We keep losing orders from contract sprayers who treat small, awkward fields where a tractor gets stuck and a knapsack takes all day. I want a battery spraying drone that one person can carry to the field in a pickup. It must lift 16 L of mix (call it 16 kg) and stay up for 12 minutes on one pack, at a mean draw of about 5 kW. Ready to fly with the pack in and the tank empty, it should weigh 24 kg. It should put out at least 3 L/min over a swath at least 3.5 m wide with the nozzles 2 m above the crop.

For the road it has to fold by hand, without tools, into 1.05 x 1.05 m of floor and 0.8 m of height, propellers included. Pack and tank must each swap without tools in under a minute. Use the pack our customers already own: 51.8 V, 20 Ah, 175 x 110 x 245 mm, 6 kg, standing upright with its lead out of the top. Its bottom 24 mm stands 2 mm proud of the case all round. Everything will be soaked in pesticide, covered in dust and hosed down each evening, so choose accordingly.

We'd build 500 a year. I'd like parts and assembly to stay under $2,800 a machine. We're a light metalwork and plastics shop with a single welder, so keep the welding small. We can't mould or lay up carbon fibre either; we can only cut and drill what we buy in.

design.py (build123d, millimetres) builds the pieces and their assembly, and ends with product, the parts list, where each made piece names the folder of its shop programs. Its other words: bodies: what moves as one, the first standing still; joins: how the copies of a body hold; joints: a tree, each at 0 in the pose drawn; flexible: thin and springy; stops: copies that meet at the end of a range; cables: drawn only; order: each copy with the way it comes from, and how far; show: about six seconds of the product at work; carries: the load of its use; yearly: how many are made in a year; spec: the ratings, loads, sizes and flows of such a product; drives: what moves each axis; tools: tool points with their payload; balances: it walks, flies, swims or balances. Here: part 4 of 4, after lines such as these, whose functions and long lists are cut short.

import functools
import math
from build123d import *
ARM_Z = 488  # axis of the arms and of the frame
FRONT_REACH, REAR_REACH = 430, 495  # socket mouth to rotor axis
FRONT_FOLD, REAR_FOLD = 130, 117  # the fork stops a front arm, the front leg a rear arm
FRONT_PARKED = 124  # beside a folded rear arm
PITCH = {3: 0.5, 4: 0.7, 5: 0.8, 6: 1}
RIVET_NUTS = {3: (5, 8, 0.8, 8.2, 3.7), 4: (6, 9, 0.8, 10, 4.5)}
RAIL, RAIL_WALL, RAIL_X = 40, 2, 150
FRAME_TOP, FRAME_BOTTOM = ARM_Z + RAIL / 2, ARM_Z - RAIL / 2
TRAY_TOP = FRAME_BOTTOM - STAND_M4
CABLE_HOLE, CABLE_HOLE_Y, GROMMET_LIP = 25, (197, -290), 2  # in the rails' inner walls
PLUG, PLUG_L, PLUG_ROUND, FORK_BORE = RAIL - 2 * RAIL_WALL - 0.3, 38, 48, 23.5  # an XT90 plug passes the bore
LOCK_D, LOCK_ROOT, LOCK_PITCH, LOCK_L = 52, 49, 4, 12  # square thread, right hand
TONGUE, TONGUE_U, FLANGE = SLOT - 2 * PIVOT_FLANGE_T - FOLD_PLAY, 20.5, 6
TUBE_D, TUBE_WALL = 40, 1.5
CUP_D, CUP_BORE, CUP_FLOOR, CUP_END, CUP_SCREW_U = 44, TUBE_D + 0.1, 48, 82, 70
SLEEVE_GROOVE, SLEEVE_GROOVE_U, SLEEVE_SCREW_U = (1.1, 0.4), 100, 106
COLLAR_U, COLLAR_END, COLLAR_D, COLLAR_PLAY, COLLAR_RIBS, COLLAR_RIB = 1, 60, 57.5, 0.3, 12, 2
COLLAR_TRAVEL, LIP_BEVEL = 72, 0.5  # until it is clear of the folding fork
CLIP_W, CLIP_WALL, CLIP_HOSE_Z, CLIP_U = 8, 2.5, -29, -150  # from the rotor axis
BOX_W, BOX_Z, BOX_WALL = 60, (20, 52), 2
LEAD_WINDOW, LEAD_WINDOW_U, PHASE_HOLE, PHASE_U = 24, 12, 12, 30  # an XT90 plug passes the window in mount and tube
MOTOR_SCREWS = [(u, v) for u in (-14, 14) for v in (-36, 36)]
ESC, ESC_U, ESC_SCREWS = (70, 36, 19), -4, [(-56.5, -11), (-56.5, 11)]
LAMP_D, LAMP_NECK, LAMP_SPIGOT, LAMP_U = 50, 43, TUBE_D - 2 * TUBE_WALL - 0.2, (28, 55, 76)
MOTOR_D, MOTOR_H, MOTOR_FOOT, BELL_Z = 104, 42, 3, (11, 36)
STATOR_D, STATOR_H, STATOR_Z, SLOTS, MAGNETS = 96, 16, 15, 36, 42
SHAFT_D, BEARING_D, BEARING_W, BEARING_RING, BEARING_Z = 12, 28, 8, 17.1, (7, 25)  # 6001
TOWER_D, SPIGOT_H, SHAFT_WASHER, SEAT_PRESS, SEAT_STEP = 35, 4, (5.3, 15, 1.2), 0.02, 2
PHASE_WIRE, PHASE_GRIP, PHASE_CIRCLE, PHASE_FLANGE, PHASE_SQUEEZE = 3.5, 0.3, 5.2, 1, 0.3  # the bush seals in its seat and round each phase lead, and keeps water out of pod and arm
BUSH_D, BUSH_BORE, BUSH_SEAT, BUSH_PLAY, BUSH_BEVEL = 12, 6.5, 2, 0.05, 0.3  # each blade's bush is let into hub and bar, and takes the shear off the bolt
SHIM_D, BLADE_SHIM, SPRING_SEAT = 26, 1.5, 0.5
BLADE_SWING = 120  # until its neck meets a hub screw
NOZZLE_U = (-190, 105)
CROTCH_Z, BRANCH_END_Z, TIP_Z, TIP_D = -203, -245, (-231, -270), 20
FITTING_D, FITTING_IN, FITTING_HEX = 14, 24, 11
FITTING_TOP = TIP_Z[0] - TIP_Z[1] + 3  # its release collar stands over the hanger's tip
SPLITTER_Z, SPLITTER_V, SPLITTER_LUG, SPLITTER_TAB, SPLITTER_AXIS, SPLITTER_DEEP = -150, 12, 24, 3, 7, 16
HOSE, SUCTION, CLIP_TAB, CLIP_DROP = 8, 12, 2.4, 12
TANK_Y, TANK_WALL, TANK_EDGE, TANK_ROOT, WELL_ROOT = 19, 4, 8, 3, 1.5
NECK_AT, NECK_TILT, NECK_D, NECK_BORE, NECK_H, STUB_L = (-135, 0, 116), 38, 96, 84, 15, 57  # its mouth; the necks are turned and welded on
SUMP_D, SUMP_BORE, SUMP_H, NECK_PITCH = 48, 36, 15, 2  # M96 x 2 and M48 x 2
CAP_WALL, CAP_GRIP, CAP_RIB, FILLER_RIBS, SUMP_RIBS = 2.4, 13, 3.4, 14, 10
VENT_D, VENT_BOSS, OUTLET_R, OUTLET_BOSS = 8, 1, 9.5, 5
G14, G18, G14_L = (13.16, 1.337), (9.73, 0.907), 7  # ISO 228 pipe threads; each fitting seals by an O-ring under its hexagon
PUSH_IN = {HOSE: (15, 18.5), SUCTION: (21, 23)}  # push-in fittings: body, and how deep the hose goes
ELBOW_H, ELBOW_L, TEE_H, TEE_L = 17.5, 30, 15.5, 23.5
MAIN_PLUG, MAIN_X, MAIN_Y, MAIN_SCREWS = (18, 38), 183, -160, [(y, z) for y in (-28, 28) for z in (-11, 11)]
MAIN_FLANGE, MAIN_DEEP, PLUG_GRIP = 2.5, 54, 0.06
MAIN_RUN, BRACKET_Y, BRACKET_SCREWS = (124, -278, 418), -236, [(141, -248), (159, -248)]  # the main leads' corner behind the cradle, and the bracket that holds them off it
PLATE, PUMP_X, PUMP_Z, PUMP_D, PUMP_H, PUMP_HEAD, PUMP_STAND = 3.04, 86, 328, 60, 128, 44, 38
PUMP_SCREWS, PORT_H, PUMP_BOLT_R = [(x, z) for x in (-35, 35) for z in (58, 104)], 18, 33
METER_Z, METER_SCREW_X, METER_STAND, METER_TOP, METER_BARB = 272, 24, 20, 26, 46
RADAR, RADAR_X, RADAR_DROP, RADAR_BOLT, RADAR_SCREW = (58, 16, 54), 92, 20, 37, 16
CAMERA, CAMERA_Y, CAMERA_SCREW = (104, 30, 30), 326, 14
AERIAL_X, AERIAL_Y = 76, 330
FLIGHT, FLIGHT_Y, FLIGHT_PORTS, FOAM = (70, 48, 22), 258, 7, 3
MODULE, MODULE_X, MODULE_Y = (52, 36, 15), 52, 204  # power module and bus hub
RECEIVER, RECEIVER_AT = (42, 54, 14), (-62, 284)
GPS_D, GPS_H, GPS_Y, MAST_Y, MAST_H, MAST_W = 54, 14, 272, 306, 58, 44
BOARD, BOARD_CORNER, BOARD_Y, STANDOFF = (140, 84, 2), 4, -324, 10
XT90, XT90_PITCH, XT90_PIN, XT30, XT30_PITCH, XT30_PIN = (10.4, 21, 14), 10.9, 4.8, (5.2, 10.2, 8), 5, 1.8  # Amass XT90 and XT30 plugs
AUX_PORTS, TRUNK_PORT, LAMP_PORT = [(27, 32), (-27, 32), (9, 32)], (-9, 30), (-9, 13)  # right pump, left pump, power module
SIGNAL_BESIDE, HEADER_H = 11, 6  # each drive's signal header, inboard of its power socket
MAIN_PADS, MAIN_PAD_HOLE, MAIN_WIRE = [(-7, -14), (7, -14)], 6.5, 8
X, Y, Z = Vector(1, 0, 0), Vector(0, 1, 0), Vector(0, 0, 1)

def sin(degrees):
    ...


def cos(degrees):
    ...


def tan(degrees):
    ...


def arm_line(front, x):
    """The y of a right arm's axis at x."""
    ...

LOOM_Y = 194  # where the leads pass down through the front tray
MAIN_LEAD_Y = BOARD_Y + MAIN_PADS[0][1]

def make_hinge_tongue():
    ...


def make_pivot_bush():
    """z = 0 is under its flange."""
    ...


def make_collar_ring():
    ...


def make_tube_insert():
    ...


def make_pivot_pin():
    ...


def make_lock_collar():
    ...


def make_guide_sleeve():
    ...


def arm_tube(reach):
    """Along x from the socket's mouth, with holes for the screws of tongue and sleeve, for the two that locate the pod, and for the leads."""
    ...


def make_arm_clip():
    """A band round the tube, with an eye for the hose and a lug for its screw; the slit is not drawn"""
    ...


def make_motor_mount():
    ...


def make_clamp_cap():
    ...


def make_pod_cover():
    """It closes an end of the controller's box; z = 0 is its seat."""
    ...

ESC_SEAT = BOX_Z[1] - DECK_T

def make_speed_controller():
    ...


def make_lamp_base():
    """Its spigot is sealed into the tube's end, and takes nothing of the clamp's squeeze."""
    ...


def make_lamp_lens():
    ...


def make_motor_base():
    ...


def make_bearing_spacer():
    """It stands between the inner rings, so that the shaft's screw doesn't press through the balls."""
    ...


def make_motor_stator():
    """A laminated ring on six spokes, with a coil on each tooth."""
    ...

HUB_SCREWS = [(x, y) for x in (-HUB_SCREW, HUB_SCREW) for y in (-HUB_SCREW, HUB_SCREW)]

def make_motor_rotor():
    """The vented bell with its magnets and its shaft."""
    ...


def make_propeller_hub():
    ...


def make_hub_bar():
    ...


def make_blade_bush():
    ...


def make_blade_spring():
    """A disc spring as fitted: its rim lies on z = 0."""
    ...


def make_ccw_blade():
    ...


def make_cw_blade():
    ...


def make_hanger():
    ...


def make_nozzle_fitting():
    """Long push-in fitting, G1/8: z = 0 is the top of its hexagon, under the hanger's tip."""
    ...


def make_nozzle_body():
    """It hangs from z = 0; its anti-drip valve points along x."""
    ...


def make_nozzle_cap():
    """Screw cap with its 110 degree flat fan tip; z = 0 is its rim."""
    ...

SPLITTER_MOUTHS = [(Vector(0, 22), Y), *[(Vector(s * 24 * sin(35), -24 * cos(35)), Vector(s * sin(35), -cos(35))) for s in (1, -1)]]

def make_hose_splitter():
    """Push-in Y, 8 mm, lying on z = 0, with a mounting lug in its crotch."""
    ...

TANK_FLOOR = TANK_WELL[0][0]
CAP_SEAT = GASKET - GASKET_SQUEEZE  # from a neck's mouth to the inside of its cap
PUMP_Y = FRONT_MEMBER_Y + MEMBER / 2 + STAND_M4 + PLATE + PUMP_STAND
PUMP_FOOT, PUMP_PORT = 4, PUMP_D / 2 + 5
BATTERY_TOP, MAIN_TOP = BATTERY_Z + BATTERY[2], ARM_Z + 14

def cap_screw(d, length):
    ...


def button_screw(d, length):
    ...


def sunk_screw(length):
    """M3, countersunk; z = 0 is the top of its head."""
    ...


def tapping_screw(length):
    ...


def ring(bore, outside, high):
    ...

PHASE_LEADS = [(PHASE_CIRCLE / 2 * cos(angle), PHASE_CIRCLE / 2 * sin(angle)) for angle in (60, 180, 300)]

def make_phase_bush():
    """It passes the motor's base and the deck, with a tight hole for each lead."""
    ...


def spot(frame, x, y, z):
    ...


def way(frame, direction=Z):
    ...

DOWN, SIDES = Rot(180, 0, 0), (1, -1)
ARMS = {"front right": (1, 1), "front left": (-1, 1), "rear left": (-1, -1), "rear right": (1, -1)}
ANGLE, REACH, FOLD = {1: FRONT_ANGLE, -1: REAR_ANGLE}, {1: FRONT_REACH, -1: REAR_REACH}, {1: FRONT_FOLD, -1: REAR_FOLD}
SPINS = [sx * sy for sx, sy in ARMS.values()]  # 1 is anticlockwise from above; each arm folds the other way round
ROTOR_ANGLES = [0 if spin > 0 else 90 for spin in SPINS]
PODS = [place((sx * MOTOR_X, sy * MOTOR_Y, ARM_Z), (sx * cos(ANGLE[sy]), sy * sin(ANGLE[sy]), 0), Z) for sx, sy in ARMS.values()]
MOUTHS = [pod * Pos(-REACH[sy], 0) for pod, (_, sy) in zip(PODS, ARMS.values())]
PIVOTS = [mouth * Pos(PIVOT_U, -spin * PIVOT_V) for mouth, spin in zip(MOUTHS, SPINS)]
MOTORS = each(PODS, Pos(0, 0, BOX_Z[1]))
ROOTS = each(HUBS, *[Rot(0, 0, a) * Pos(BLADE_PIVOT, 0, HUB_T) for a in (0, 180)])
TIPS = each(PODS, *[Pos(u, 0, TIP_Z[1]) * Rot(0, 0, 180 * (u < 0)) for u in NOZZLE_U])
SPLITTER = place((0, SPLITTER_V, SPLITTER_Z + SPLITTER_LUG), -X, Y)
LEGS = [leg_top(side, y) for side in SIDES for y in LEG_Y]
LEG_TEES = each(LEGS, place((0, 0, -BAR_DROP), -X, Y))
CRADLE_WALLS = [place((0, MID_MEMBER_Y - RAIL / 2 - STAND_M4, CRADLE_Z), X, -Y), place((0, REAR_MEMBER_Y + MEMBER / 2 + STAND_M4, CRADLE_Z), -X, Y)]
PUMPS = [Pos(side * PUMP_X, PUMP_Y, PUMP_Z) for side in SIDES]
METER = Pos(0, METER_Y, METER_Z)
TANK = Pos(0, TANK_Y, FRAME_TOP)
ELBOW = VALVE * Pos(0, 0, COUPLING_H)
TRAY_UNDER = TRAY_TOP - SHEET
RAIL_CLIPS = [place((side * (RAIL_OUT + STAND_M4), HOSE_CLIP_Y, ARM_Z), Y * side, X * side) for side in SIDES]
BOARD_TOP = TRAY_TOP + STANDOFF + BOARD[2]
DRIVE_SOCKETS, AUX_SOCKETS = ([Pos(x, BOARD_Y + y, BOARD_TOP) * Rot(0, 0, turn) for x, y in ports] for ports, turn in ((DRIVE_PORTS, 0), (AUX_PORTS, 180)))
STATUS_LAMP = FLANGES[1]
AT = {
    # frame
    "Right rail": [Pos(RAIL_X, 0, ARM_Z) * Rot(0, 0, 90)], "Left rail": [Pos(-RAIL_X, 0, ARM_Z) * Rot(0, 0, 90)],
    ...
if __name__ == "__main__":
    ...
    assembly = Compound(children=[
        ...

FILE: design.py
        *[at * piece for piece in [make_pivot_pin()] for at in AT["Pivot pin"]],  # Pivot pin
        *[at * piece for piece in [button_screw(4, 6)] for at in AT["Pin screw"]],  # Pin screw
        *[at * piece for piece in [make_pivot_bush()] for at in AT["Pivot bush"]],  # Pivot bush
        *[at * piece for piece in [make_hinge_tongue()] for at in AT["Hinge tongue"]],  # Hinge tongue
        *[at * piece for piece in [make_tube_insert()] for at in AT["Tube insert"]],  # Tube insert
        *[at * piece for piece in [sunk_screw(8)] for at in AT["Tube screw"]],  # Tube screw
        *[at * piece for piece in [arm_tube(FRONT_REACH)] for at in AT["Front tube"]],  # Front tube
        *[at * piece for piece in [arm_tube(REAR_REACH)] for at in AT["Rear tube"]],  # Rear tube
        *[at * piece for piece in [make_guide_sleeve()] for at in AT["Guide sleeve"]],  # Guide sleeve
        *[at * piece for piece in [sunk_screw(5)] for at in AT["Sleeve screw"]],  # Sleeve screw
        *[at * piece for piece in [make_lock_collar()] for at in AT["Lock collar"]],  # Lock collar
        *[at * piece for piece in [make_collar_ring()] for at in AT["Collar ring"]],  # Collar ring
        *[at * piece for piece in [make_arm_clip()] for at in AT["Arm clip"]],  # Arm clip
        *[at * piece for piece in [make_motor_mount()] for at in AT["Motor mount"]],  # Motor mount
        *[at * piece for piece in [make_clamp_cap()] for at in AT["Clamp cap"]],  # Clamp cap

        *[at * piece for piece in [cap_screw(4, 16)] for at in AT["Clamp screw"]],  # Clamp screw
        *[at * piece for piece in [make_speed_controller()] for at in AT["Speed controller"]],  # Speed controller
        *[at * piece for piece in [button_screw(3, 8)] for at in AT["Controller screw"]],  # Controller screw
        *[at * piece for piece in [make_pod_cover()] for at in AT["Pod cover"]],  # Pod cover
        *[at * piece for piece in [tapping_screw(9.5)] for at in AT["Pod screw"]],  # Pod screw
        *[at * piece for piece in [make_lamp_base()] for at in AT["Lamp base"]],  # Lamp base
        *[at * piece for piece in [make_lamp_lens()] for at in AT["Lamp lens"]],  # Lamp lens
        *[at * piece for piece in [make_motor_base()] for at in AT["Motor base"]],  # Motor base
        *[at * piece for piece in [make_phase_bush()] for at in AT["Phase bush"]],  # Phase bush
        *[at * piece for piece in [make_motor_stator()] for at in AT["Motor stator"]],  # Motor stator
        *[at * piece for piece in [cap_screw(4, 10)] for at in AT["Motor screw"]],  # Motor screw
        *[at * piece for piece in [ring(BEARING_RING, BEARING_D, BEARING_W)] for at in AT["Bearing outer ring"]],  # Bearing outer ring
        *[at * piece for piece in [ring(SHAFT_D, BEARING_RING, BEARING_W)] for at in AT["Bearing inner ring"]],  # Bearing inner ring
        *[at * piece for piece in [make_bearing_spacer()] for at in AT["Bearing spacer"]],  # Bearing spacer
        *[at * piece for piece in [make_motor_rotor()] for at in AT["Motor rotor"]],  # Motor rotor
        *[at * piece for piece in [ring(*SHAFT_WASHER)] for at in AT["Shaft washer"]],  # Shaft washer
        *[at * piece for piece in [button_screw(5, 10)] for at in AT["Shaft screw"]],  # Shaft screw
        *[at * piece for piece in [make_propeller_hub()] for at in AT["Propeller hub"]],  # Propeller hub
        *[at * piece for piece in [cap_screw(4, 18)] for at in AT["Hub screw"]],  # Hub screw
        *[at * piece for piece in [make_hub_bar()] for at in AT["Hub bar"]],  # Hub bar
        *[at * piece for piece in [make_blade_bush()] for at in AT["Blade bush"]],  # Blade bush
        *[at * piece for piece in [ring(BUSH_D + 0.5, SHIM_D, BLADE_SHIM)] for at in AT["Blade shim"]],  # Blade shim
        *[at * piece for piece in [ring(BUSH_D + 0.2, SHIM_D, SPRING_SEAT)] for at in AT["Spring seat"]],  # Spring seat
        *[at * piece for piece in [make_blade_spring()] for at in AT["Blade spring"]],  # Blade spring
        *[at * piece for piece in [cap_screw(6, 35)] for at in AT["Blade bolt"]],  # Blade bolt
        *[at * piece for piece in [make_ccw_blade()] for at in AT["CCW blade"]],  # CCW blade
        *[at * piece for piece in [make_cw_blade()] for at in AT["CW blade"]],  # CW blade
        *[at * piece for piece in [make_hanger()] for at in AT["Hanger"]],  # Hanger
        *[at * piece for piece in [cap_screw(4, 14)] for at in AT["Hanger screw"]],  # Hanger screw
        *[at * piece for piece in [make_nozzle_fitting()] for at in AT["Nozzle fitting"]],  # Nozzle fitting
        *[at * piece for piece in [make_nozzle_body()] for at in AT["Nozzle body"]],  # Nozzle body
        *[at * piece for piece in [make_nozzle_cap()] for at in AT["Nozzle cap"]],  # Nozzle cap
        *[at * piece for piece in [tapping_screw(13)] for at in AT["Tip screw"]],  # Tip screw
        *[at * piece for piece in [make_hose_splitter()] for at in AT["Hose splitter"]],  # Hose splitter
        *[at * piece for piece in [tapping_screw(9.5)] for at in AT["Splitter screw"]],  # Splitter screw
    ])


# ================================================================ cables and hoses
BEND, DRIVE_WIRE, TWIN, SENSOR_WIRE, THIN_WIRE = 3.2, 5, 3.5, 3, 2  # least radius in diameters; outside sizes
HOSE_SWEEP, HOSE_DEEP = 70, PUSH_IN[HOSE][1]
# An arm's three leads run in one braided sleeve, which is not drawn
SLACK_R, SLACK_PITCH, SLACK_TURNS, SLACK_U = 12, 112, 2, 135  # they are 40 longer than their tube and lie wavy in it; the fold draws 33 round the tongue's post
BUNDLE = [(2.55, -1.2), (-2.55, -1.2), (0, 2.1)]  # red, black and signal, about their common line
ARCH_Z, OVER, UNDER = ARM_Z + 39, 7.3, -7.3  # where leads turn over above the board; thin leads pass over and under a bundle
MODULE_Z, FLIGHT_Z, PLUG_OUT = TRAY_TOP + MODULE[2] / 2, TRAY_TOP + FOAM + FLIGHT[2] / 2, 3
HUB_FEED_Y, RECEIVER_FEED_Y, FEED_Z = MODULE_Y - 16.5, MODULE_Y + 16.5, TRAY_TOP + 4  # the power module's two 12 V plugs; their leads pass behind the loom and under the flight controller's
PHASE_EXIT_V, PHASE_EXIT_Z, PHASE_TURN_Z = (14, 9, -9), 42, 33  # the phase leads leave their controller beside its supply, and dip so as to come straight through their bush


def lead(d, finish, corners, arm="frame", fixed=None, sweep=0):
    """A cable through rounded corners; those from the index fixed on belong to the arm. It takes the wider radius sweep where there is room."""
    points = [Vector(p) for p in corners]
    ways = [(b - a).normalized() for a, b in zip(points, points[1:])]
    through = []
    for k, (p, before, after) in enumerate(zip(points, ways[:1] + ways, ways + ways[-1:])):
        turn = tan(before.get_angle(after) / 2)
        room = min((p - points[n]).length * (0.6 if n in (0, len(points) - 1) else 0.49) for n in (k - 1, k + 1) if 0 <= n < len(points))
        reach = max(BEND * d * turn, min(sweep * turn, room))
        for at, along in [(p - before * reach, before), (p + after * reach, after)] if reach > 0.01 else [(p, after)]:
            through.append([arm if fixed is not None and k >= fixed else "frame", [round(v, 2) for v in at], [round(v, 4) for v in along]])
    return {"d": d, "finish": finish, "through": through}


def beside(corners, off):
    """The corners of a line that runs beside another, starting at the offset off."""
    points, moved = [Vector(p) for p in corners], []
    ways = [(b - a).normalized() for a, b in zip(points, points[1:])]
    for p, before, after in zip(points, ways[:1] + ways, ways + ways[-1:]):
        slip = off.dot(after) / (1 + before.dot(after))
        moved.append(p + off - before * slip)
        off = off - (before + after) * slip
    return moved


def through_rail(side, z):
    """From the rear bay along a rail to the front bay."""
    return [(side * RAIL_X, y, ARM_Z + z) for y in reversed(CABLE_HOLE_Y)]


def arm_leads(k):
    (name, (side, end)), mouth, pod, port = list(ARMS.items())[k], MOUTHS[k], PODS[k], DRIVE_SOCKETS[k].position
    arm, rear_y = name + " arm", CABLE_HOLE_Y[1]
    if end > 0:
        bay = [(side * 84, rear_y, ARCH_Z), (side * 106, rear_y, ARM_Z), *through_rail(side, 0), (side * 100, CABLE_HOLE_Y[0], ARM_Z), (side * 100, arm_line(True, 100), ARM_Z)]
    else:
        bay = [(side * 76, -320, ARCH_Z), (side * 97, arm_line(False, 97), ARM_Z)]
    line = [port + Z * 2 * XT90[2], (port.X, port.Y, ARCH_Z), *bay, *[spot(mouth, u, 0, 0) for u in (-PLUG_L, TONGUE_U, CUP_FLOOR, SLEEVE_SCREW_U)],
            *[spot(mouth, SLACK_U + SLACK_PITCH * a / 360, SLACK_R * sin(a), -SLACK_R * cos(a)) for a in range(0, 360 * SLACK_TURNS + 1, 60)],
            *[spot(pod, u, 0, z) for u, z in ((-40, -7), (LEAD_WINDOW_U + 4, -7), (LEAD_WINDOW_U + 4, 32.5), (ESC_U, 32.5))]]
    red, black, signal = (beside(line, Vector(side * -up, across)) for across, up in BUNDLE)
    red[0], black[0], signal[0] = line[0] + Y * (XT90_PITCH / 2), line[0] - Y * (XT90_PITCH / 2), port + Vector(-side * SIGNAL_BESIDE, 0, HEADER_H)
    phases = [[spot(pod, *p) for p in ((ESC_U, exit_v, PHASE_EXIT_Z), (PHASE_U + u, v, PHASE_TURN_Z), (PHASE_U + u, v, BOX_Z[1] + STATOR_Z))] for (u, v), exit_v in zip(PHASE_LEADS, PHASE_EXIT_V)]
    lamp = [spot(pod, u, 8.5, z) for u, z in ((ESC_U, 30), (LEAD_WINDOW_U - 1, 30), (LEAD_WINDOW_U - 1, 8), (LAMP_U[0], 8))]
    return [*[lead(d, finish, corners, arm, len(bay) + 4) for d, finish, corners in ((DRIVE_WIRE, "red rubber", red), (DRIVE_WIRE, "black rubber", black), (SENSOR_WIRE, "grey plastic", signal))],
            *[lead(PHASE_WIRE, "black rubber", corners, arm, 0) for corners in phases], lead(THIN_WIRE, "black plastic", lamp, arm, 0)]


def arm_hoses(k):
    (name, (side, end)), mouth, pod = list(ARMS.items())[k], MOUTHS[k], PODS[k]
    arm, tee, clip = name + " arm", spot(AT["Delivery tee"][side < 0], 0, 0, TEE_H), spot(RAIL_CLIPS[side < 0], 0, -CLIP_DROP, HOSE / 2 + 1.8)
    start = [tee + Y * end * (TEE_L - HOSE_DEEP), tee + Y * end * (80 if end > 0 else 98)]
    if end < 0:
        start += [clip + Vector(side, 40), clip - Y * 30, (side * 212, MAIN_Y + 30, 438), (side * 214, -290, 425)]
    start += [spot(mouth, -40, 0, -50)]
    top, *branches = [[spot(pod * SPLITTER, *(at + along * out + Z * SPLITTER_AXIS)) for out in (-SPLITTER_DEEP, free)] for (at, along), free in zip(SPLITTER_MOUTHS, (66, 40, 40))]
    feed = [*start, spot(mouth, 50, 0, -44), spot(mouth, 150, 0, CLIP_HOSE_Z), spot(pod, CLIP_U + 26, 0, CLIP_HOSE_Z), *reversed(top)]
    drops = [[*branch, spot(pod, u, 0, TIP_Z[0] + 35), spot(pod, u, 0, TIP_Z[1] + FITTING_TOP - HOSE_DEEP)] for branch, u in zip(branches, NOZZLE_U)]
    return [lead(HOSE, "clear", feed, arm, len(start), HOSE_SWEEP), *[lead(HOSE, "clear", drop, arm, 0, HOSE_SWEEP / 2) for drop in drops]]


def body_leads():
    rear_y, front_y = CABLE_HOLE_Y[1], CABLE_HOLE_Y[0]
    run_x, run_y, run_z = MAIN_RUN
    main = [(MAIN_X, MAIN_Y, MAIN_TOP - MAIN_DEEP), *[(x, y, run_z) for x, y in ((MAIN_X, MAIN_Y), (run_x, MAIN_Y), (run_x, run_y), (0, run_y), (0, MAIN_LEAD_Y))], (0, MAIN_LEAD_Y, BOARD_TOP - BOARD[2])]
    leads = [lead(MAIN_WIRE, "black rubber", beside(main, Y * -x)) for x, _ in MAIN_PADS]  # plus and minus, both sleeved
    inner, outer = MODULE_X - MODULE[1] / 2 - PLUG_OUT, MODULE_X + MODULE[1] / 2 + PLUG_OUT
    pitch, pump_top, pump_side, over = (FLIGHT[0] - 8) / FLIGHT_PORTS, PUMP_Z + PUMP_H, PUMP_X - PUMP_D / 2, ARM_Z + 1
    port = lambda k, end=-1: Vector(k * pitch, FLIGHT_Y + end * (FLIGHT[1] / 2 + PLUG_OUT), FLIGHT_Z)  # the flight controller's, from its middle
    starts = [socket.position + Z * 2 * XT30[2] for socket in AUX_SOCKETS] + [Vector(TRUNK_PORT[0], BOARD_Y + TRUNK_PORT[1], BOARD_TOP + HEADER_H)]
    supply_end = [(104, front_y, ARM_Z + UNDER), (86, MODULE_Y - 5.5, MODULE_Z), (outer, MODULE_Y - 5.5, MODULE_Z)]
    trunk_end = [(-100, front_y, ARM_Z + UNDER), (-80, front_y + 6, over), (port(-3).X, front_y + 6, over), port(-3) - Y * 9, port(-3)]
    for side, pump, other, end in zip(SIDES, starts[:2], starts[2:], (supply_end, trunk_end)):
        leads += [lead(TWIN, "black plastic", [pump, (pump.X, pump.Y, ARCH_Z + OVER), (side * 88.4, rear_y, ARCH_Z + OVER), (side * 110.4, rear_y, ARM_Z + OVER), *through_rail(side, OVER),
                                               (side * 8.5, LOOM_Y - 4, ARM_Z + OVER), (side * 8.5, LOOM_Y - 4, pump_top - 14), (side * pump_side, PUMP_Y, pump_top - 14)]),
                  lead(TWIN, "black plastic", [other, (other.X, other.Y, ARM_Z + 22), (side * 27, rear_y + 3, ARM_Z + 22), (side * 66, rear_y + 3, ARM_Z + 16), (side * 92, rear_y, ARM_Z + UNDER),
                                               *through_rail(side, UNDER), *end]),
                  lead(THIN_WIRE, "grey plastic", [port(side), *[(side * pitch, LOOM_Y + 5, z) for z in (FLIGHT_Z, pump_top - 24)], (side * pump_side, PUMP_Y + 3, pump_top - 24)]),
                  lead(SENSOR_WIRE, "black plastic", [(side * inner, MODULE_Y + 5.5, MODULE_Z), (port(2 * side).X, MODULE_Y + 5.5, MODULE_Z), port(2 * side)])]
    meter, gland, radar = METER.position, spot(AT["Level switch"][0], 0, -18, 7), spot(AT["Radar"][0], 0, RADAR[2] / 2, RADAR[1] / 2)
    down = lambda x, y, top, bottom: [(x, LOOM_Y + y, top), (x, LOOM_Y + y, bottom)]
    (rx, ry), camera, antenna = RECEIVER_AT, spot(AT["Camera"][0], 0, -CAMERA[1] / 2, -6 - CAMERA[2] / 2), Vector(GPS_D / 2, GPS_Y, TRAY_TOP + MAST_H + 4)
    back, front = ry - RECEIVER[1] / 2 - PLUG_OUT, ry + RECEIVER[1] / 2 + PLUG_OUT
    leads += [lead(SENSOR_WIRE, "black plastic", corners) for corners in (
        [port(0), *down(0, 3, FLIGHT_Z, 405), (0, gland.Y + 15, 405), (0, gland.Y + 15, 370), gland + Vector(0, 10, 40), gland + Z * 10, gland],
        [port(3), port(3) - Y * 9, *down(4, -1, over, 395), (0, meter.Y + 26, 365), (0, meter.Y + 26, meter.Z), (0, meter.Y + 12, meter.Z)],
        [(-inner, MODULE_Y - 5.5, MODULE_Z), (-20, LOOM_Y + 1, MODULE_Z + 2), *down(-3.6, -1, MODULE_Z + 2, 395), (-3.6, meter.Y + 16, 372), (20, meter.Y + 16, 350), (22, meter.Y + 16, 250), radar + Z * 24, radar],
        [(rx + 11, back, MODULE_Z), (rx + 11, back - 8, MODULE_Z), (rx + 11, back - 28, over + 5), *down(-4.4, 8.5, over + 5, camera.Z), camera],
        [(rx + 11, front, MODULE_Z), (rx + 11, front + 13, MODULE_Z), (port(-3).X, front + 13, MODULE_Z), port(-3, 1) + Y * 10, port(-3, 1)],
        [(inner, HUB_FEED_Y, MODULE_Z), *[(side * 16, HUB_FEED_Y - 3, MODULE_Z) for side in SIDES], (-inner, HUB_FEED_Y, MODULE_Z)],
        [(inner, RECEIVER_FEED_Y, MODULE_Z), *[(side * 16, RECEIVER_FEED_Y, FEED_Z) for side in SIDES], (rx, back - 6, MODULE_Z), (rx, back, MODULE_Z)],
        [antenna, antenna + X * 14, port(3, 1) + Vector(12, 14, 34), port(3, 1) + Y * 14, port(3, 1)])]
    for side, x in zip(SIDES, (rx, rx - 11)):
        tip = Vector(side * AERIAL_X, AERIAL_Y, TRAY_UNDER + 9)
        leads.append(lead(THIN_WIRE, "black plastic", [(x, front, MODULE_Z), (x + 2 * side, front + 8, MODULE_Z), (x + 12 * side, front + 1, tip.Z + 22), tip + Z * 22, tip]))
    header = Vector(LAMP_PORT[0], BOARD_Y + LAMP_PORT[1], BOARD_TOP + HEADER_H)
    leads.append(lead(THIN_WIRE, "grey plastic", [header, header + Z * 16, spot(STATUS_LAMP, 0, 6, -34), spot(STATUS_LAMP, 0, 0, -8)]))
    outlet, tee = spot(ELBOW, 0, PUSH_IN[SUCTION][1] - ELBOW_L, ELBOW_H), spot(AT["Suction tee"][0], 0, 0, TEE_H)
    for side, inlet in zip(SIDES, AT["Pump inlet"]):
        mouth, loop = spot(inlet, TEE_L - HOSE_DEEP, 0, TEE_H), PUMP_Y + 56
        leads.append(lead(HOSE, "clear", [tee + X * side * (TEE_L - HOSE_DEEP), (side * 80, tee.Y, tee.Z), (side * 80, loop, tee.Z), (mouth.X, loop, mouth.Z), mouth]))
    return [*leads, lead(SUCTION, "clear", [outlet, outlet + Y * 40, (0, 108, 168), (0, meter.Y, 168), meter - Z * (METER_BARB - 12)])]


# ================================================================ product
BLACK, PLASTIC, YELLOW, STEEL = "black anodised", "black plastic", "#f5d400 plastic", "stainless steel"
AL, AL_SHEET, AL_PROFILE, NYLON = "aluminium 6061-T6", "aluminium 5052-H32", "aluminium 6063-T6", "PA6-GF30"
MADE = {
    **dict.fromkeys(["Right rail", "Left rail", "Cross member", "Mid member", "Front socket", "Rear socket", "Leg socket", "Rail doubler"], (AL, "black paint")),
    **dict.fromkeys(["Leg", "Skid", "Cross bar", "Side brace", "Hinge fork", "Hinge tongue", "Tube insert", "Guide sleeve"], (AL, BLACK)),
    **dict.fromkeys(["Propeller hub", "Hub bar"], (AL, "aluminium")),
    **dict.fromkeys(["Cradle wall", "Cradle side", "Front tray", "Rear tray", "Antenna mast", "Radar plate", "Pump plate", "Lead bracket"], (AL_SHEET, BLACK)),
    **dict.fromkeys(["Pack catch", "Tank catch"], ("stainless spring steel 301", STEEL)), "Blade bush": ("stainless steel 303", STEEL),
    **dict.fromkeys(["Leg tee", "Skid tee", "Brace saddle", "Lock collar", "Pod cover", "Hanger", "CCW blade", "CW blade"], (NYLON, PLASTIC)),
    "Motor mount": (AL_PROFILE, BLACK), "Clamp cap": (AL_PROFILE, BLACK), "Pivot pin": ("stainless steel 420", STEEL), "Front cover": ("ASA", YELLOW), "Rear cover": ("ASA", YELLOW),
    **dict.fromkeys(["Tank", "Filler neck", "Drain neck"], ("HDPE", "white plastic")), "Tank foot": ("HDPE", PLASTIC), "Filler cap": ("PP", PLASTIC), "Bottom cap": ("PP", PLASTIC), "Distribution board": ("FR4", "green plastic"),
}
STANDARD = {
    "ISO4762 M3x8": ["End screw"], "ISO4762 M4x10": ["Fork screw", "Motor screw"], "ISO4762 M4x12": ["Spare screw"], "ISO4762 M4x14": ["Hanger screw", "Pump bolt"], "ISO4762 M4x16": ["Clamp screw"],
    "ISO4762 M4x18": ["Hub screw"], "ISO4762 M4x25": ["Radar bolt"], "ISO4762 M4x30": ["Bar bolt"], "ISO4762 M4x35": ["Skid bolt"], "ISO4762 M4x40": ["Socket bolt"], "ISO4762 M4x45": ["Leg bolt"],
    "ISO4762 M6x35": ["Blade bolt"], "ISO7380 M3x6": ["Board screw"], "ISO7380 M3x8": ["Cradle bolt", "Camera screw", "Radar screw", "Controller screw"], "ISO7380 M3x10": ["Rail screw", "Catch screw"],
    "ISO7380 M3x12": ["Socket screw", "Bracket screw"], "ISO7380 M3x16": ["Side screw"],
    "ISO7380 M4x6": ["Pin screw"], "ISO7380 M4x12": ["Cradle screw", "Tray screw", "Strap screw"], "ISO7380 M4x14": ["Plate screw", "Clip screw"], "ISO7380 M5x10": ["Shaft screw"],
    "TAPPING 2.9x9.5": ["Pod screw", "Splitter screw"], "TAPPING 2.9x13": ["Tip screw"], "ISO10511 M3": ["Cradle nut", "Catch nut"], "ISO10511 M4": ["Gear nut", "Pump nut"], "ISO4035 M6": ["Aerial nut"],
    "CLINCH M3": ["Clinch nut"], "STUD M3x8": ["Catch stud"], "BEARING 6001": ["Bearing outer ring", "Bearing inner ring"],
}
# Screws that pass through plastics are locked by a patch, as thread lock would crack them.
LOCKS = {**{name + " screw": ", thread lock" for name in ("Fork", "Motor", "Hub", "Clamp", "Pin", "Shaft", "Cradle", "Plate", "Tray", "Board", "Camera", "Radar", "Controller", "Rail", "Spare", "Catch", "Bracket")},
         **{name + " screw": ", nylon patch" for name in ("Hanger", "End", "Side", "Socket", "Clip", "Strap")}, "Blade bolt": ", thread lock"}
PACK, PUMP = "lithium polymer pack 14S 51.8 V 20 Ah with protection board and thermistor", "diaphragm pump 5 L/min with brushless motor 52 V 60 W and controller"
# The motor is sold whole; its base, bearings, spacer, bush and shaft screw are listed singly, as they are drawn
MOTOR, PACK_LEAD = "brushless outrunner motor 9616, 100 KV, 52 V 4 kW", "twin 16 mm2 lead in conduit, with potted boot and anti-spark plug"
NOZZLE, LAMP, RADAR_UNIT = "nozzle with anti-drip valve and 110-015 flat fan tip", "LED navigation lamp 12 V 2 W", "obstacle radar 24 GHz, 12 V 2 W"
# Rows: what is bought, material, finish, grams.
BOUGHT = {
    "Rail grommet": ("slit grommet 25 x 19 x 5", "rubber EPDM", "black rubber", 3), "Tray grommet": ("grommet 30 x 24 x 1.5", "rubber EPDM", "black rubber", 2),
    "Large rivet nut": ("blind rivet nut M4, flat head, sheet 0.5-3, stainless", STEEL, STEEL, 1.3), "Small rivet nut": ("blind rivet nut M3, flat head, sheet 0.5-2, stainless", STEEL, STEEL, 0.9),
    "Lead grip": ("two-hole strain relief grommet 30, 2 x 8", "rubber EPDM", "black rubber", 4),
    "Foot sleeve": ("tube end cap 20 x 45", "rubber EPDM", "black rubber", 17), "Cover pad": ("self-adhesive buffer ring 15 x 8.4 x 5.5", "rubber EPDM", "black rubber", 1),
    "Cover washer": ("sealing washer 3.2 x 7 x 1", "rubber EPDM", "black rubber", 0.1), "Phase bush": ("three-hole sealing grommet 12, 3 x 3.5", "rubber EPDM", "black rubber", 1),
    "Level seal": ("barbed sealing bush 22 x 16", "rubber FKM", "black rubber", 2), "Ledge pad": ("self-adhesive rubber strip 150 x 20 x 2", "rubber EPDM", "black rubber", 7),
    **dict.fromkeys(["Front seal", "Rear seal"], ("self-adhesive closed-cell EPDM foam tape 6 x 2.2", "foam", "black rubber", 0.1)), "Collar ring": ("ORING 45x2", "rubber NBR", "black rubber", 0.6),
    "Tube screw": ("countersunk socket screw DIN 7991 M3x8, thread lock", "stainless steel 304", STEEL, 0.5), "Sleeve screw": ("countersunk socket screw DIN 7991 M3x5, thread lock", "stainless steel 304", STEEL, 0.4),
    "Battery": (PACK, "PC-ABS", "light grey plastic", 5865), "Battery lead": (PACK_LEAD, "PA6", PLASTIC, 100), "Battery plug": (PACK_LEAD, "PA6", YELLOW, 35),
    "Tank strap": ("half strap of PP webbing 25 x 1.5 with eyelet and half a hand buckle, 400 N", "PP", PLASTIC, 15),
    "Pack strap": ("half strap of PP webbing 15 x 1.5 with eyelet and half a hand buckle, 400 N", "PP", PLASTIC, 8),
    "Battery socket": ("flanged anti-spark socket 180 A, 350 A for seconds", "PA6", PLASTIC, 55), "Level switch": ("float switch, side entry 16, with plug", "PP", STEEL, 22),
    "Filler sieve": ("filler sieve 84", "PP", PLASTIC, 18), "Strainer": ("suction strainer 36, 50 mesh", "PP", PLASTIC, 5), "Tank vent": ("umbrella vent valve 8", "rubber FKM", "black rubber", 1),
    "Filler gasket": ("closed-cell FKM sponge gasket 93 x 84 x 2.5", "foam", "black rubber", 1), "Bottom gasket": ("closed-cell FKM sponge gasket 45 x 36 x 2.5", "foam", "black rubber", 0.5),
    "Outlet valve": ("self-closing quick coupling G1/4, FKM seals", "acetal (POM)", PLASTIC, 9),
    "Outlet elbow": ("quick coupling's plug, elbow with push-in 12", "acetal (POM)", PLASTIC, 20), "Suction tee": ("push-in tee 8, female G1/4", "acetal (POM)", PLASTIC, 28),
    "Pump inlet": ("push-in elbow G1/4 x 8", "acetal (POM)", PLASTIC, 17), "Delivery tee": ("push-in tee G1/4 x 8", "acetal (POM)", PLASTIC, 22),
    "Pump": (PUMP, "PA6", PLASTIC, 220), "Pump head": (PUMP, "PP", PLASTIC, 110), "Pump rotor": (PUMP, "steel C45", "steel", 110), "Flow meter": ("turbine flow meter 0.5 to 8 L/min, 5 V", "PC", "clear", 45),
    "Rail clip": ("nylon P-clip 8", "PA6", PLASTIC, 1), "Arm clip": ("hose clip for a 40 tube", "PA6", PLASTIC, 4), "Standoff": ("hexagon standoff M3 x 10", "brass C360", "brass", 2),
    "Status lamp": ("LED status lamp 5 V 1 W", "PC", "red plastic", 8), "Foam pad": ("double-sided damping foam 64 x 42 x 3", "foam", "black rubber", 1),
    "Drive socket": ("XT90 board socket", "PA6", YELLOW, 8), "Drive plug": ("XT90 cable plug", "PA6", YELLOW, 8), "Supply socket": ("XT30 board socket", "PA6", YELLOW, 1), "Supply plug": ("XT30 cable plug", "PA6", YELLOW, 1),
    "Flight controller": ("flight controller for sprayers, 5 V 5 W", AL, "dark grey paint", 90), "Receiver": ("radio and video receiver 12 V 3 W", AL, BLACK, 60),
    "Power module": ("power module 60 V to 12 V and 5 V, 40 W", AL, BLACK, 45), "Bus hub": ("CAN bus hub 12 V", AL, BLACK, 35), "Satellite antenna": ("GNSS antenna with compass, 5 V", "ABS", PLASTIC, 45),
    "Camera": ("camera with two lamps, 12 V 8 W", AL, BLACK, 95), "Aerial": ("rod aerial 2.4 GHz, bulkhead M6", "ABS", PLASTIC, 9),
    "Radar": (RADAR_UNIT, AL, BLACK, 80), "Radar window": (RADAR_UNIT, "PC", "grey plastic", 5),
    "Pivot bush": ("flanged plain bush 6 x 7 x 8, flange 11, plastic", "PA6", "dark grey plastic", 0.2), "Blade shim": ("PTFE washer 12.5 x 26 x 1.5", "PTFE", "white plastic", 1.3),
    "Blade spring": ("disc spring DIN 2093 C, 25 x 12.2 x 0.7, 600 N, stainless", "stainless spring steel 301", STEEL, 2),
    "Spring seat": ("shim washer 12.2 x 26 x 0.5", "stainless spring steel 301", STEEL, 1.6), "Shaft washer": ("large washer ISO 7093 M5", "stainless steel 304", STEEL, 1.5),
    "Front tube": ("carbon fibre tube 40 x 37 x 418.5, drilled", "carbon fibre", PLASTIC, 117), "Rear tube": ("carbon fibre tube 40 x 37 x 483.5, drilled", "carbon fibre", PLASTIC, 135),
    "Speed controller": ("potted speed controller 14S 80 A, 120 A peak", AL, BLACK, 130), "Lamp base": (LAMP, "PC", PLASTIC, 25), "Lamp lens": (LAMP, "PC", "white plastic", 12),
    "Motor base": ("bearing housing of the 9616 outrunner", AL, BLACK, 110), "Motor stator": (MOTOR, "copper", "copper", 430), "Motor rotor": (MOTOR, AL, BLACK, 270),
    "Bearing spacer": ("spacer sleeve 12.2 x 16 x 10 of the 9616 outrunner", AL, BLACK, 4),
    "Nozzle fitting": ("long push-in connector G1/8 x 8", "acetal (POM)", PLASTIC, 11), "Nozzle body": (NOZZLE, "PP", PLASTIC, 28), "Nozzle cap": (NOZZLE, "PP", YELLOW, 10), "Hose splitter": ("push-in Y 8", "acetal (POM)", PLASTIC, 12),
}


def thread(male, size, start, along, length):
    d, pitch = size if isinstance(size, tuple) else (size, PITCH[size])
    return {"male": male, "d": d, "pitch": pitch, "from": list(Vector(start)), "to": list(Vector(start) + along * length)}


NECK_THREAD, SUMP_THREAD = (NECK_D, NECK_PITCH), (SUMP_D, NECK_PITCH)
THREADS = {
    "Filler neck": [thread(True, NECK_THREAD, (0, 0, 0), -Z, NECK_H)], "Drain neck": [thread(True, SUMP_THREAD, (0, 0, 0), -Z, SUMP_H)],
    "Filler cap": [thread(False, NECK_THREAD, (0, 0, -CAP_GRIP), Z, CAP_GRIP)],
    "Bottom cap": [thread(False, SUMP_THREAD, (0, 0, -CAP_GRIP), Z, CAP_GRIP), thread(False, G14, (0, 0, CAP_SEAT), Z, CAP_WALL + OUTLET_BOSS)],
    **dict.fromkeys(["Outlet valve", "Pump inlet", "Delivery tee"], [thread(True, G14, (0, 0, 0), -Z, G14_L)]), "Suction tee": [thread(False, G14, (0, 0, 0), Z, G14_L)],
    "Flow meter": [thread(True, G14, (0, 0, METER_TOP), Z, G14_L - 0.5)], "Pump head": [thread(False, G14, (s * PUMP_PORT, 0, PORT_H), X * -s, 10) for s in SIDES],
    **{name: [thread(True, 3, (0, 0, -1.7), -Z, length - 1.7)] for name, length in (("Tube screw", 8), ("Sleeve screw", 5))},
    **dict.fromkeys(["Front tube", "Rear tube"], [thread(False, 3, (SLEEVE_SCREW_U, s * TUBE_D / 2, 0), Y * -s, TUBE_WALL) for s in SIDES]),
    "Nozzle fitting": [thread(True, G18, (0, 0, -FITTING_HEX), -Z, 6)], "Nozzle body": [thread(False, G18, (0, 0, 0), -Z, 7)],
    **{name: [thread(False, d, (0, 0, -RIVET_NUTS[d][3]), Z, RIVET_NUTS[d][4])] for name, d in (("Large rivet nut", 4), ("Small rivet nut", 3))},
    "Speed controller": [thread(False, 3, (u, v, ESC_SEAT), -Z, 6) for u, v in ESC_SCREWS],
    "Standoff": [thread(False, 3, (0, 0, 0), Z, STANDOFF)], "Aerial": [thread(True, 6, (0, 0, 0), Z, 9)],
    "Camera": [thread(False, 3, (s * CAMERA_SCREW, 0, 0), -Z, 8) for s in SIDES], "Radar": [thread(False, 3, (s * RADAR_SCREW, 0, 0), Z, 8) for s in SIDES],
    "Motor base": [thread(False, 4, (u, v, 0), Z, BELL_Z[0] - 2) for u, v in MOTOR_SCREWS],
    "Motor rotor": [thread(False, 5, (0, 0, BEARING_Z[0] + 0.1), Z, 11), *[thread(False, 4, (x, y, MOTOR_H), -Z, 7.5) for x, y in HUB_SCREWS]],
}
PIECES = {
    **{name: {"folder": name.lower().replace(" ", "_"), "material": material, "finish": finish} for name, (material, finish) in MADE.items()},
    **{name: {"bought": standard + LOCKS.get(name, ""), "finish": STEEL} for standard, names in STANDARD.items() for name in names},
    **{name: dict(zip(("bought", "material", "finish", "grams"), row)) for name, row in BOUGHT.items()},
}


def copies(name, part=0, of=1):
    """The copies of a piece, or one equal share of them."""
    count = len(AT[name]) // of
    return [f"{name}-{part * count + k + 1}" for k in range(count)]


def of_arm(k, *names):
    return [copy for name in names for copy in copies(name, k, len(ARMS))]


def tube(k):
    return f"{'Front' if k < 2 else 'Rear'} tube-{k % 2 + 1}"


def blades(k):
    return copies("CCW blade" if SPINS[k] > 0 else "CW blade", k // 2, 2)


def pairs(first, second, how):
    """Each copy of the first piece is joined to its own copy of the second."""
    return [[copy, f"{second}-{k * len(AT[second]) // len(AT[first]) + 1}", how] for k, copy in enumerate(copies(first))]


def put(names, travel=30, local=Z, world=None):
    """The steps that bring copies in along their own z, or another of their directions; those that come the same way go together."""
    steps = {}
    for name in [names] if isinstance(names, str) else names:
        for copy in copies(name) if name in AT else [name]:
            piece, number = copy.rsplit("-", 1)
            along = world or way(AT[piece][int(number) - 1], local)
            steps.setdefault(tuple(round(v, 5) + 0 for v in along), []).append(copy)
    return [{"put": together, "from": list(along), "travel": travel} for along, together in steps.items()]


def group(name, steps, along, travel):
    return [{"group": name, "steps": steps}, {"put": ["@" + name], "from": [round(v, 5) for v in along], "travel": travel}]


def first(*names):
    return [{"put": list(names)}]


ON_ARM = ["Hinge tongue", "Pivot bush", "Collar ring", "Tube insert", "Tube screw", "Guide sleeve", "Sleeve screw", "Arm clip", "Motor mount", "Clamp cap", "Clamp screw", "Speed controller",
          "Controller screw", "Pod cover", "Pod screw", "Lamp base", "Lamp lens", "Motor base", "Phase bush", "Motor stator",
          "Motor screw", "Bearing outer ring", "Hanger", "Hanger screw", "Nozzle fitting", "Nozzle body", "Nozzle cap", "Tip screw", "Hose splitter", "Splitter screw"]
ON_ROTOR = ["Motor rotor", "Bearing inner ring", "Bearing spacer", "Shaft washer", "Shaft screw", "Propeller hub", "Hub screw", "Hub bar", "Blade bush", "Blade shim", "Spring seat", "Blade spring", "Blade bolt"]
ROTOR_THRUST = 220  # newtons at full throttle
# A collar leaves its thread after 2.5 turns and then slides along the tube as far as the hose clip; its joint goes on as a screw
RELEASED = 360 * COLLAR_TRAVEL / LOCK_PITCH
PUMP_NAMES = ["right pump", "left pump"]


def stowed(k, toward):
    """The joint values that fold a propeller's blades side by side: toward 1 points them outward, -1 along the tube."""
    name = list(ARMS)[k]
    return {name + " rotor": -90 * toward - ROTOR_ANGLES[k], name + " blade 1": 90, name + " blade 2": -90}


def arm_joints(k):
    name, (_, end) = list(ARMS.items())[k]
    hinge = lambda joint, on, at, axis, **more: {"name": joint, "type": "hinge", "on": on, "moves": joint, "at": list(at.position), "axis": list(axis), **more}
    return [{**hinge(name + " fold", "frame", PIVOTS[k], Z * -SPINS[k], range=[0, FOLD[end]], after={name + " collar": RELEASED, **stowed(k, -1)}), "moves": name + " arm"},
            {**hinge(name + " collar", name + " arm", MOUTHS[k], way(MOUTHS[k], X), range=[0, 360 * (REACH[end] + CLIP_U - COLLAR_END) / LOCK_PITCH], comes_out=True),
             "type": "screw", "pitch": LOCK_PITCH, "holds_by": of_arm(k, "Collar ring", "Lock collar")},
            hinge(name + " rotor", name + " arm", MOTORS[k], Z),
            *[hinge(f"{name} blade {n + 1}", name + " rotor", ROOTS[2 * k + n], Z, range=[-BLADE_SWING, BLADE_SWING], holds_by=[of_arm(k, "Blade shim")[2 * n + 1], blades(k)[n]]) for n in (0, 1)]]


def arm_steps(k):
    """The tube is hung on its pin and locked. Pod and hanger are built on the bench; the hanger's screws find the tube's holes, and set the pod before it is clamped."""
    name, own, out, side = list(ARMS)[k], functools.partial(of_arm, k), way(MOUTHS[k], X), way(PODS[k], Y)
    (outer_low, outer_high), (inner_low, inner_high) = own("Bearing outer ring"), own("Bearing inner ring")
    motor = [*first(*own("Motor base")), *put(own("Phase bush"), 40), *put([outer_low, inner_low], 20, -Z), *put(own("Bearing spacer"), 25), *put([outer_high, inner_high], 15),
             *put(own("Motor stator")), *put(own("Motor rotor"), 40), *put(own("Shaft washer"), 12), *put(own("Shaft screw"), 20)]
    hanger = [*first(*own("Hanger")), *put(own("Nozzle fitting"), 30, -Z), *put(own("Tip screw"), 20), *put(own("Nozzle body", "Nozzle cap"), 15, -Z), *put(own("Hose splitter"), 20), *put(own("Splitter screw"), 15),
              *put(own("Clamp cap"), 10), {"put": own("Hanger screw"), "path": [[0, 0, -15], list(side * -30)]}]
    pod = [*first(*own("Motor mount")), *put(own("Speed controller"), 80, -X), *put(own("Controller screw"), 12), *group(name + " motor", motor, Z, 20), *put(own("Motor screw"), 15),
           *put(own("Pod cover"), 20), *put(own("Pod screw"), 15)]
    root = [*first(tube(k)), *put(own("Tube insert"), 45, -X), *put(own("Hinge tongue"), 40, -X), *put(own("Tube screw"), 10), *put(own("Pivot bush"), 20), *put(own("Collar ring"), 35, -Z)]
    return [*put(own("Hinge fork"), 50, X), *put(own("Fork screw"), 15), *group(name + " tube", root, out, 40), *put(own("Pivot pin"), 35), *put(own("Pin screw"), 10),
            *put(own("Guide sleeve"), 460, X), *put(own("Sleeve screw"), 10), {"put": own("Lock collar"), "path": [list(out * (LOCK_L + 1)), list(out * 530)], "lead": LOCK_PITCH, "at": list(MOUTHS[k].position)},
            *put(own("Arm clip"), 200, X), *group(name + " pod", pod, Z, 40), *group(name + " hanger", hanger, -Z, 30), *put(own("Clamp screw"), 20), *put(own("Lamp base", "Lamp lens"), 20, X)]


def propeller_steps(k):
    own = functools.partial(of_arm, k)
    return [*put(own("Propeller hub"), 15), *put(own("Hub screw"), 20), *put(own("Blade bush"), 15), *put(own("Blade shim")[::2], 20), *put(blades(k)), *put(own("Blade shim")[1::2], 15),
            *put(own("Spring seat"), 15), *put(own("Blade spring"), 15), *put(own("Hub bar"), 15), *put(own("Blade bolt"), 40)]


def cradle_steps(k):
    """A wall gets its catch and pad on the bench, and is lowered clear of its member."""
    own = lambda name: copies(name, k, 2)
    wall = [*first(*own("Cradle wall")), *put(own("Catch stud"), 10, -Z), *put(own("Pack catch"), 12), *put(own("Catch nut"), 10), *put(own("Ledge pad"), 10)]
    return [{"group": f"wall {k + 1}", "steps": wall}, {"put": [f"@wall {k + 1}"], "path": [list(way(CRADLE_WALLS[k]) * 12), [0, 0, 220]]}]


BRACES = [*first("Cross bar-1"), *put(copies("Brace saddle")[::2], 30, X), *put("Side brace", 30, world=-Y), *put(copies("Brace saddle")[1::2], 30, -X), *put(["Cross bar-2"], 20, -Y), *put(copies("Bar bolt")[4:], 35)]
ORDER = [
    *first("Mid member-1"), *put("Right rail", 30, world=X), *put("Left rail", 30, world=-X), *put("Rail doubler", 10), *put("Cross member", 50), *put("Front socket", 50), *put("Rear socket", 50), *put("Leg socket", 30, -Z),
    *put("Rail grommet", 10), *put(["Large rivet nut", "Small rivet nut"], 12), *put(["Rail screw", "Spare screw"], 14), *put("Tank catch", 10), *put("Catch screw", 12),
    *cradle_steps(0), *cradle_steps(1), *put("Cradle screw", 16), *put("Cradle side", 25), *put("Cradle bolt", 12), *put("Cradle nut", 8), *put("Lead bracket", 10, world=-Z), *put("Bracket screw", 14),
    *put("Pump plate", 10), *put("Plate screw", 16),
    *[step for n in (1, 2) for step in group(f"pump {n}", [*first(f"Pump-{n}", f"Pump rotor-{n}", f"Pump head-{n}"), *put([f"Pump inlet-{n}", f"Delivery tee-{n}"], 12)], -Z, 160)],
    *group("meter", [*first("Flow meter-1"), *put("Suction tee", 12)], Y, 50), *put("Pump bolt", 16), *put("Pump nut", 10),
    *put("Battery socket", 20, X), *put("Socket screw", 16), *put("Rail clip", 10), *put("Clip screw", 16), *put("Cover pad", 10), *put(["Front seal", "Rear seal"], 10, world=Z),
    *put(["Front tray-1"], 8, -Z), *put(["Rear tray-1"], 60, -Z), *put("Tray screw", 16), *put("Clinch nut", 5), *put(["Tray grommet", "Lead grip"], 10), *put("Status lamp", 8, -Z),
    *put("Standoff", 15), *put(copies("Board screw", 0, 2), 10),
    *group("board", [*first("Distribution board-1"), *put("Drive socket", 10), *put("Supply socket", 10)], Z, 50), *put(copies("Board screw", 1, 2), 10), *put("Drive plug", 15), *put("Supply plug", 15),

    *put("Foam pad"), *put("Flight controller", 50), *put(["Receiver", "Power module", "Bus hub"], 50), *put("Aerial", 15, -Z), *put("Aerial nut", 12), *put("Antenna mast", 60, world=Z), *put("Camera", 10, -Z),
    *put("Camera screw", 12), *put("Satellite antenna"),
    *put(copies("Leg", 1, 2), 60, -Z), *put(copies("Leg tee", 1, 2), 240, world=way(LEGS[2], -Z)), *group("braces", BRACES, way(LEG_TEES[2], X), 40),
    *put(copies("Leg tee", 0, 2), 40, -X), *put(copies("Leg", 0, 2), 480, -Z), *put("Skid tee", 50, -X), *put("Skid", 560, world=Y), *put("Foot sleeve", 50),
    *put("Socket bolt", 45), *put("Leg bolt", 50), *put("Skid bolt", 40), *put(copies("Bar bolt")[:4], 35),
    *group("radar", [*first("Radar plate-1"), *put(["Radar", "Radar window"], 10), *put("Radar screw", 12)], Y, 30), *put("Radar bolt", 30), *put("Gear nut", 12),
    *[step for k in range(len(ARMS)) for step in arm_steps(k)],
    *group("tank", [*first("Tank-1"), *put("Tank foot", 10, -Z), *put(["Filler neck", "Drain neck"], 10), *put("Level seal", 10), *put("Level switch", 50), *put("Strainer", 45), *put("Bottom gasket", 10), *put("Bottom cap", 25), *put("Outlet valve", 22),
                    *put("Filler sieve", 55), *put("Filler gasket", 10), *put("Filler cap", 25), *put("Tank vent", 10)], Z, 340), *put("Outlet elbow", 14),
    *put("Front cover", 140), *put("Rear cover", 120), *put("Cover washer", 5), *put(["End screw", "Side screw"], 18),
    *[step for k in range(len(ARMS)) for step in propeller_steps(k)], *group("pack", [*first("Battery-1"), *put(["Battery lead", "Battery plug"], 80)], Z, 280),
    *put("Tank strap", 60, X), *put("Pack strap", 60, X), *put("Strap screw", 16),
]
WELDS = [[f"{rail} rail-1", other, "weld"] for k, rail in enumerate(("Right", "Left"))
         for other in (*copies("Cross member"), "Mid member-1", f"Front socket-{k + 1}", f"Rear socket-{2 - k}", *copies("Leg socket", k, 2), *copies("Rail doubler", k, 2))]
LARGE_NUT_HOSTS = [*["Mid member-1"] * 4, *["Cross member-2"] * 4, *["Cross member-1"] * 4, "Right rail-1", "Front socket-1", "Left rail-1", "Front socket-2",
                   "Right rail-1", "Rear socket-2", "Left rail-1", "Rear socket-1", "Right rail-1", "Left rail-1", *["Front socket-1"] * 2, *["Front socket-2"] * 2, *["Right rail-1", "Left rail-1"] * 3]
SMALL_NUT_HOSTS = [*["Right rail-1", "Left rail-1"] * 2, *["Right rail-1"] * 6, *["Left rail-1"] * 2, *["Right rail-1"] * 2, *["Cross member-1"] * 2, *["Mid member-1"] * 2]
NUT_JOINS = [[copy, host, "crimp"] for copy, host in zip(copies("Large rivet nut") + copies("Small rivet nut"), LARGE_NUT_HOSTS + SMALL_NUT_HOSTS)]
ARM_JOINS = [[copy, tube(k), how] for k in range(len(ARMS)) for how, names in (("glue", ("Tube insert", "Hinge tongue", "Guide sleeve", "Lamp base")), ("clamp", ("Arm clip", "Motor mount", "Clamp cap"))) for copy in of_arm(k, *names)]
FLYING = {**{name + " rotor": 360 * 8 * spin for name, spin in zip(ARMS, SPINS)}, **dict.fromkeys(PUMP_NAMES, 360 * 8)}
PARKED = {joint: value + FLYING.get(joint, 0) for k in range(len(ARMS)) for joint, value in stowed(k, 1).items()}
# The wet passages: pressure, bore, inlet and outlet. The hoses under "cables" join them from tank to tips, and the valves in pumps and nozzles are not drawn
PASSAGES = [(0.1, 6, spot(TANK, 0, 0, TANK_FLOOR + 40), spot(ELBOW, 0, 3 - ELBOW_L, ELBOW_H)), (0.1, 5, spot(METER, 0, 0, 3 - METER_BARB), spot(AT["Suction tee"][0], TEE_L - 3, 0, TEE_H)),
            *[(3, 4, spot(inlet, TEE_L - 3, 0, TEE_H), spot(outlet, TEE_L - 3, 0, TEE_H)) for inlet, outlet in zip(AT["Pump inlet"], AT["Delivery tee"])],
            (3, 4, spot(TIPS[0], 0, 0, FITTING_TOP - 3), spot(AT["Nozzle cap"][0], 0, 0, -16))]

product = {
    "name": "16 L four-rotor crop spraying drone",
    "yearly": 500,
    "pieces": {name: {**piece, **({"threads": THREADS[name]} if name in THREADS else {}), **({"flexible": True} if name.endswith("catch") else {})} for name, piece in PIECES.items()},
    "bodies": {"frame": ["Mid member-1"], **{name: [f"Pump rotor-{k + 1}"] for k, name in enumerate(PUMP_NAMES)},
               **{f"{name} {body}": members for k, name in enumerate(ARMS) for body, members in (
                   ("arm", [tube(k), *of_arm(k, *ON_ARM)]), ("collar", of_arm(k, "Lock collar")), ("rotor", of_arm(k, *ON_ROTOR)), ("blade 1", blades(k)[:1]), ("blade 2", blades(k)[1:]))}},
    "joins": [*WELDS, *NUT_JOINS, *ARM_JOINS, *pairs("Nozzle fitting", "Hanger", "clamp"), *pairs("Pivot bush", "Hinge tongue", "press"), *pairs("Catch stud", "Cradle wall", "press"),
              *pairs("Tank foot", "Tank", "weld"), *pairs("Filler neck", "Tank", "weld"), *pairs("Drain neck", "Tank", "weld"),
              *pairs("Foot sleeve", "Skid", "press"), *pairs("Tank vent", "Filler cap", "press"), *pairs("Level seal", "Tank", "press"), *pairs("Level switch", "Level seal", "press"),
              *[[copy, f"{tray} tray-1", "press"] for k, tray in enumerate(("Front", "Rear")) for copy in copies("Clinch nut", k, 2)],
              *pairs("Drive socket", "Distribution board", "solder"), *pairs("Supply socket", "Distribution board", "solder"),
              # Motor, lamp and pack come with these joins made; the pack's lead is potted into its lid
              *pairs("Motor stator", "Motor base", "glue"), *pairs("Bearing outer ring", "Motor base", "press"),
              *pairs("Phase bush", "Motor base", "press"), *pairs("Lamp lens", "Lamp base", "glue"), *pairs("Battery lead", "Battery", "glue"),
              # Plugs hold by their sprung contacts, the coupling by its seal and latch; all are pulled by hand
              *pairs("Battery plug", "Battery socket", "press"), *pairs("Drive plug", "Drive socket", "press"), *pairs("Supply plug", "Supply socket", "press"), *pairs("Outlet elbow", "Outlet valve", "press"),
              # These stick on with foam tape, which is cut through to change them
              *[[copy, f"{rail} rail-1", "glue"] for name in ("Cover pad", "Front seal", "Rear seal") for copy, rail in zip(copies(name), ("Right", "Left") * 2)], *pairs("Ledge pad", "Cradle wall", "glue"),
              *[[f"{name}-1", "Front tray-1", "glue"] for name in ("Foam pad", "Receiver", "Power module", "Bus hub")],
              *pairs("Flight controller", "Foam pad", "glue"), *pairs("Satellite antenna", "Antenna mast", "glue"), *pairs("Status lamp", "Rear tray", "glue"),
              # Tank and pack drop into their wells and snap in; with the straps undone, a pull of about 110 N over their weight frees them.
              *[["Tank-1", f"{rail} rail-1", "rests"] for rail in ("Right", "Left")], *[["Battery-1", pad, "rests"] for pad in copies("Ledge pad")],
              *[[held, catch, "snap"] for held, name in (("Tank-1", "Tank catch"), ("Battery-1", "Pack catch")) for catch in copies(name)]],
    "joints": [*[joint for k in range(len(ARMS)) for joint in arm_joints(k)],
               *[{"name": name, "type": "hinge", "on": "frame", "moves": name, "at": list(pump.position), "axis": [0, 0, 1]} for name, pump in zip(PUMP_NAMES, PUMPS)]],
    "stops": [{"joint": name + " fold", "at": angle, "between": of_arm(k, "Hinge tongue", "Hinge fork")} for k, (name, (_, end)) in enumerate(ARMS.items()) for angle in ((0, FRONT_FOLD) if end > 0 else (0,))],
    "drives": [*[{"joint": name + " rotor", "by": of_arm(k, "Motor stator", "Motor rotor"), "rated": 4, "peak": 8.5, "speed": 4300 * 6} for k, name in enumerate(ARMS)],
               *[{"joint": name, "by": [f"Pump-{k + 1}", f"Pump rotor-{k + 1}"], "rated": 0.15, "peak": 0.3, "speed": 3000 * 6} for k, name in enumerate(PUMP_NAMES)]],
    "tools": [{"on": "Tank-1", "at": [0, TANK_Y, FRAME_TOP + TANK_FLOOR / 3], "payload_kg": 16}],
    "balances": True,
    "carries": [{"on": ["Tank-1"], "newtons": 160}],
    # Rails: 51.8 V from the pack (110 A hovering when full, 350 A for seconds) through its plug and the 16 mm2 pair to the distribution board; pulling the plug cuts everything.
    #   The pack's protection board guards this path; it has no fuse, which would drop the machine if it blew.
    #   12 V 2 A and 5 V 3 A from the power module, which the board feeds through a 3 A fuse, an XT30 plug and a twin lead in the right rail.
    #   Its 5 V lead goes to the flight controller. One 12 V twin lead goes to the bus hub, which feeds the radar (0.2 A), and one to the receiver, which feeds the camera (0.9 A together).
    # Rotors: each has an XT90 plug, a 6 mm2 pair and a signal lead through socket, hinge and tube to its 80 A controller, then three phase leads to the stator.
    #   The controllers are sensorless, brake electrically, and feed the navigation lamps. Their four PWM signals and the status lamp's come from the flight controller by the trunk lead in the left rail.
    # Pumps: 51.8 V 1.2 A each through a 3 A fuse, an XT30 plug and a twin lead in the rail; a thin lead from the flight controller sets the speed.
    # Sensors: the radar goes to the CAN bus hub; camera and aerials to the receiver; float switch, flow meter, receiver, hub, power module and satellite antenna to the flight controller.
    # The small keyed plugs of the signal leads are not drawn
    "cables": [*body_leads(), *[cable for k in range(len(ARMS)) for cable in arm_leads(k) + arm_hoses(k)]],
    "order": ORDER,
    "show": [{"light": True, "seconds": 0.3}, {"move": FLYING, "seconds": 3, "steady": True},
             {"move": {**PARKED, **{name + " collar": RELEASED for name in ARMS}}, "seconds": 1.2},
             *[{"move": {name + " fold": angle for name, (_, sy) in ARMS.items() if sy == end}, "seconds": 1.1} for end, angle in ((-1, REAR_FOLD), (1, FRONT_PARKED))]],
    "spec": {"grams": 24000, "volts": 51.8, "watts": 5000, "run_hours": 0.2,
             "loads": [{"on": mount, "newtons": ROTOR_THRUST, "way": [0, 0, 1], "at": list(motor.position)} for mount, motor in zip(copies("Motor mount"), MOTORS)],
             "flows": [{"of": "water", "bar": bar, "in": list(start), "out": list(end), "bore": bore} for bar, bore, start, end in PASSAGES]},
}
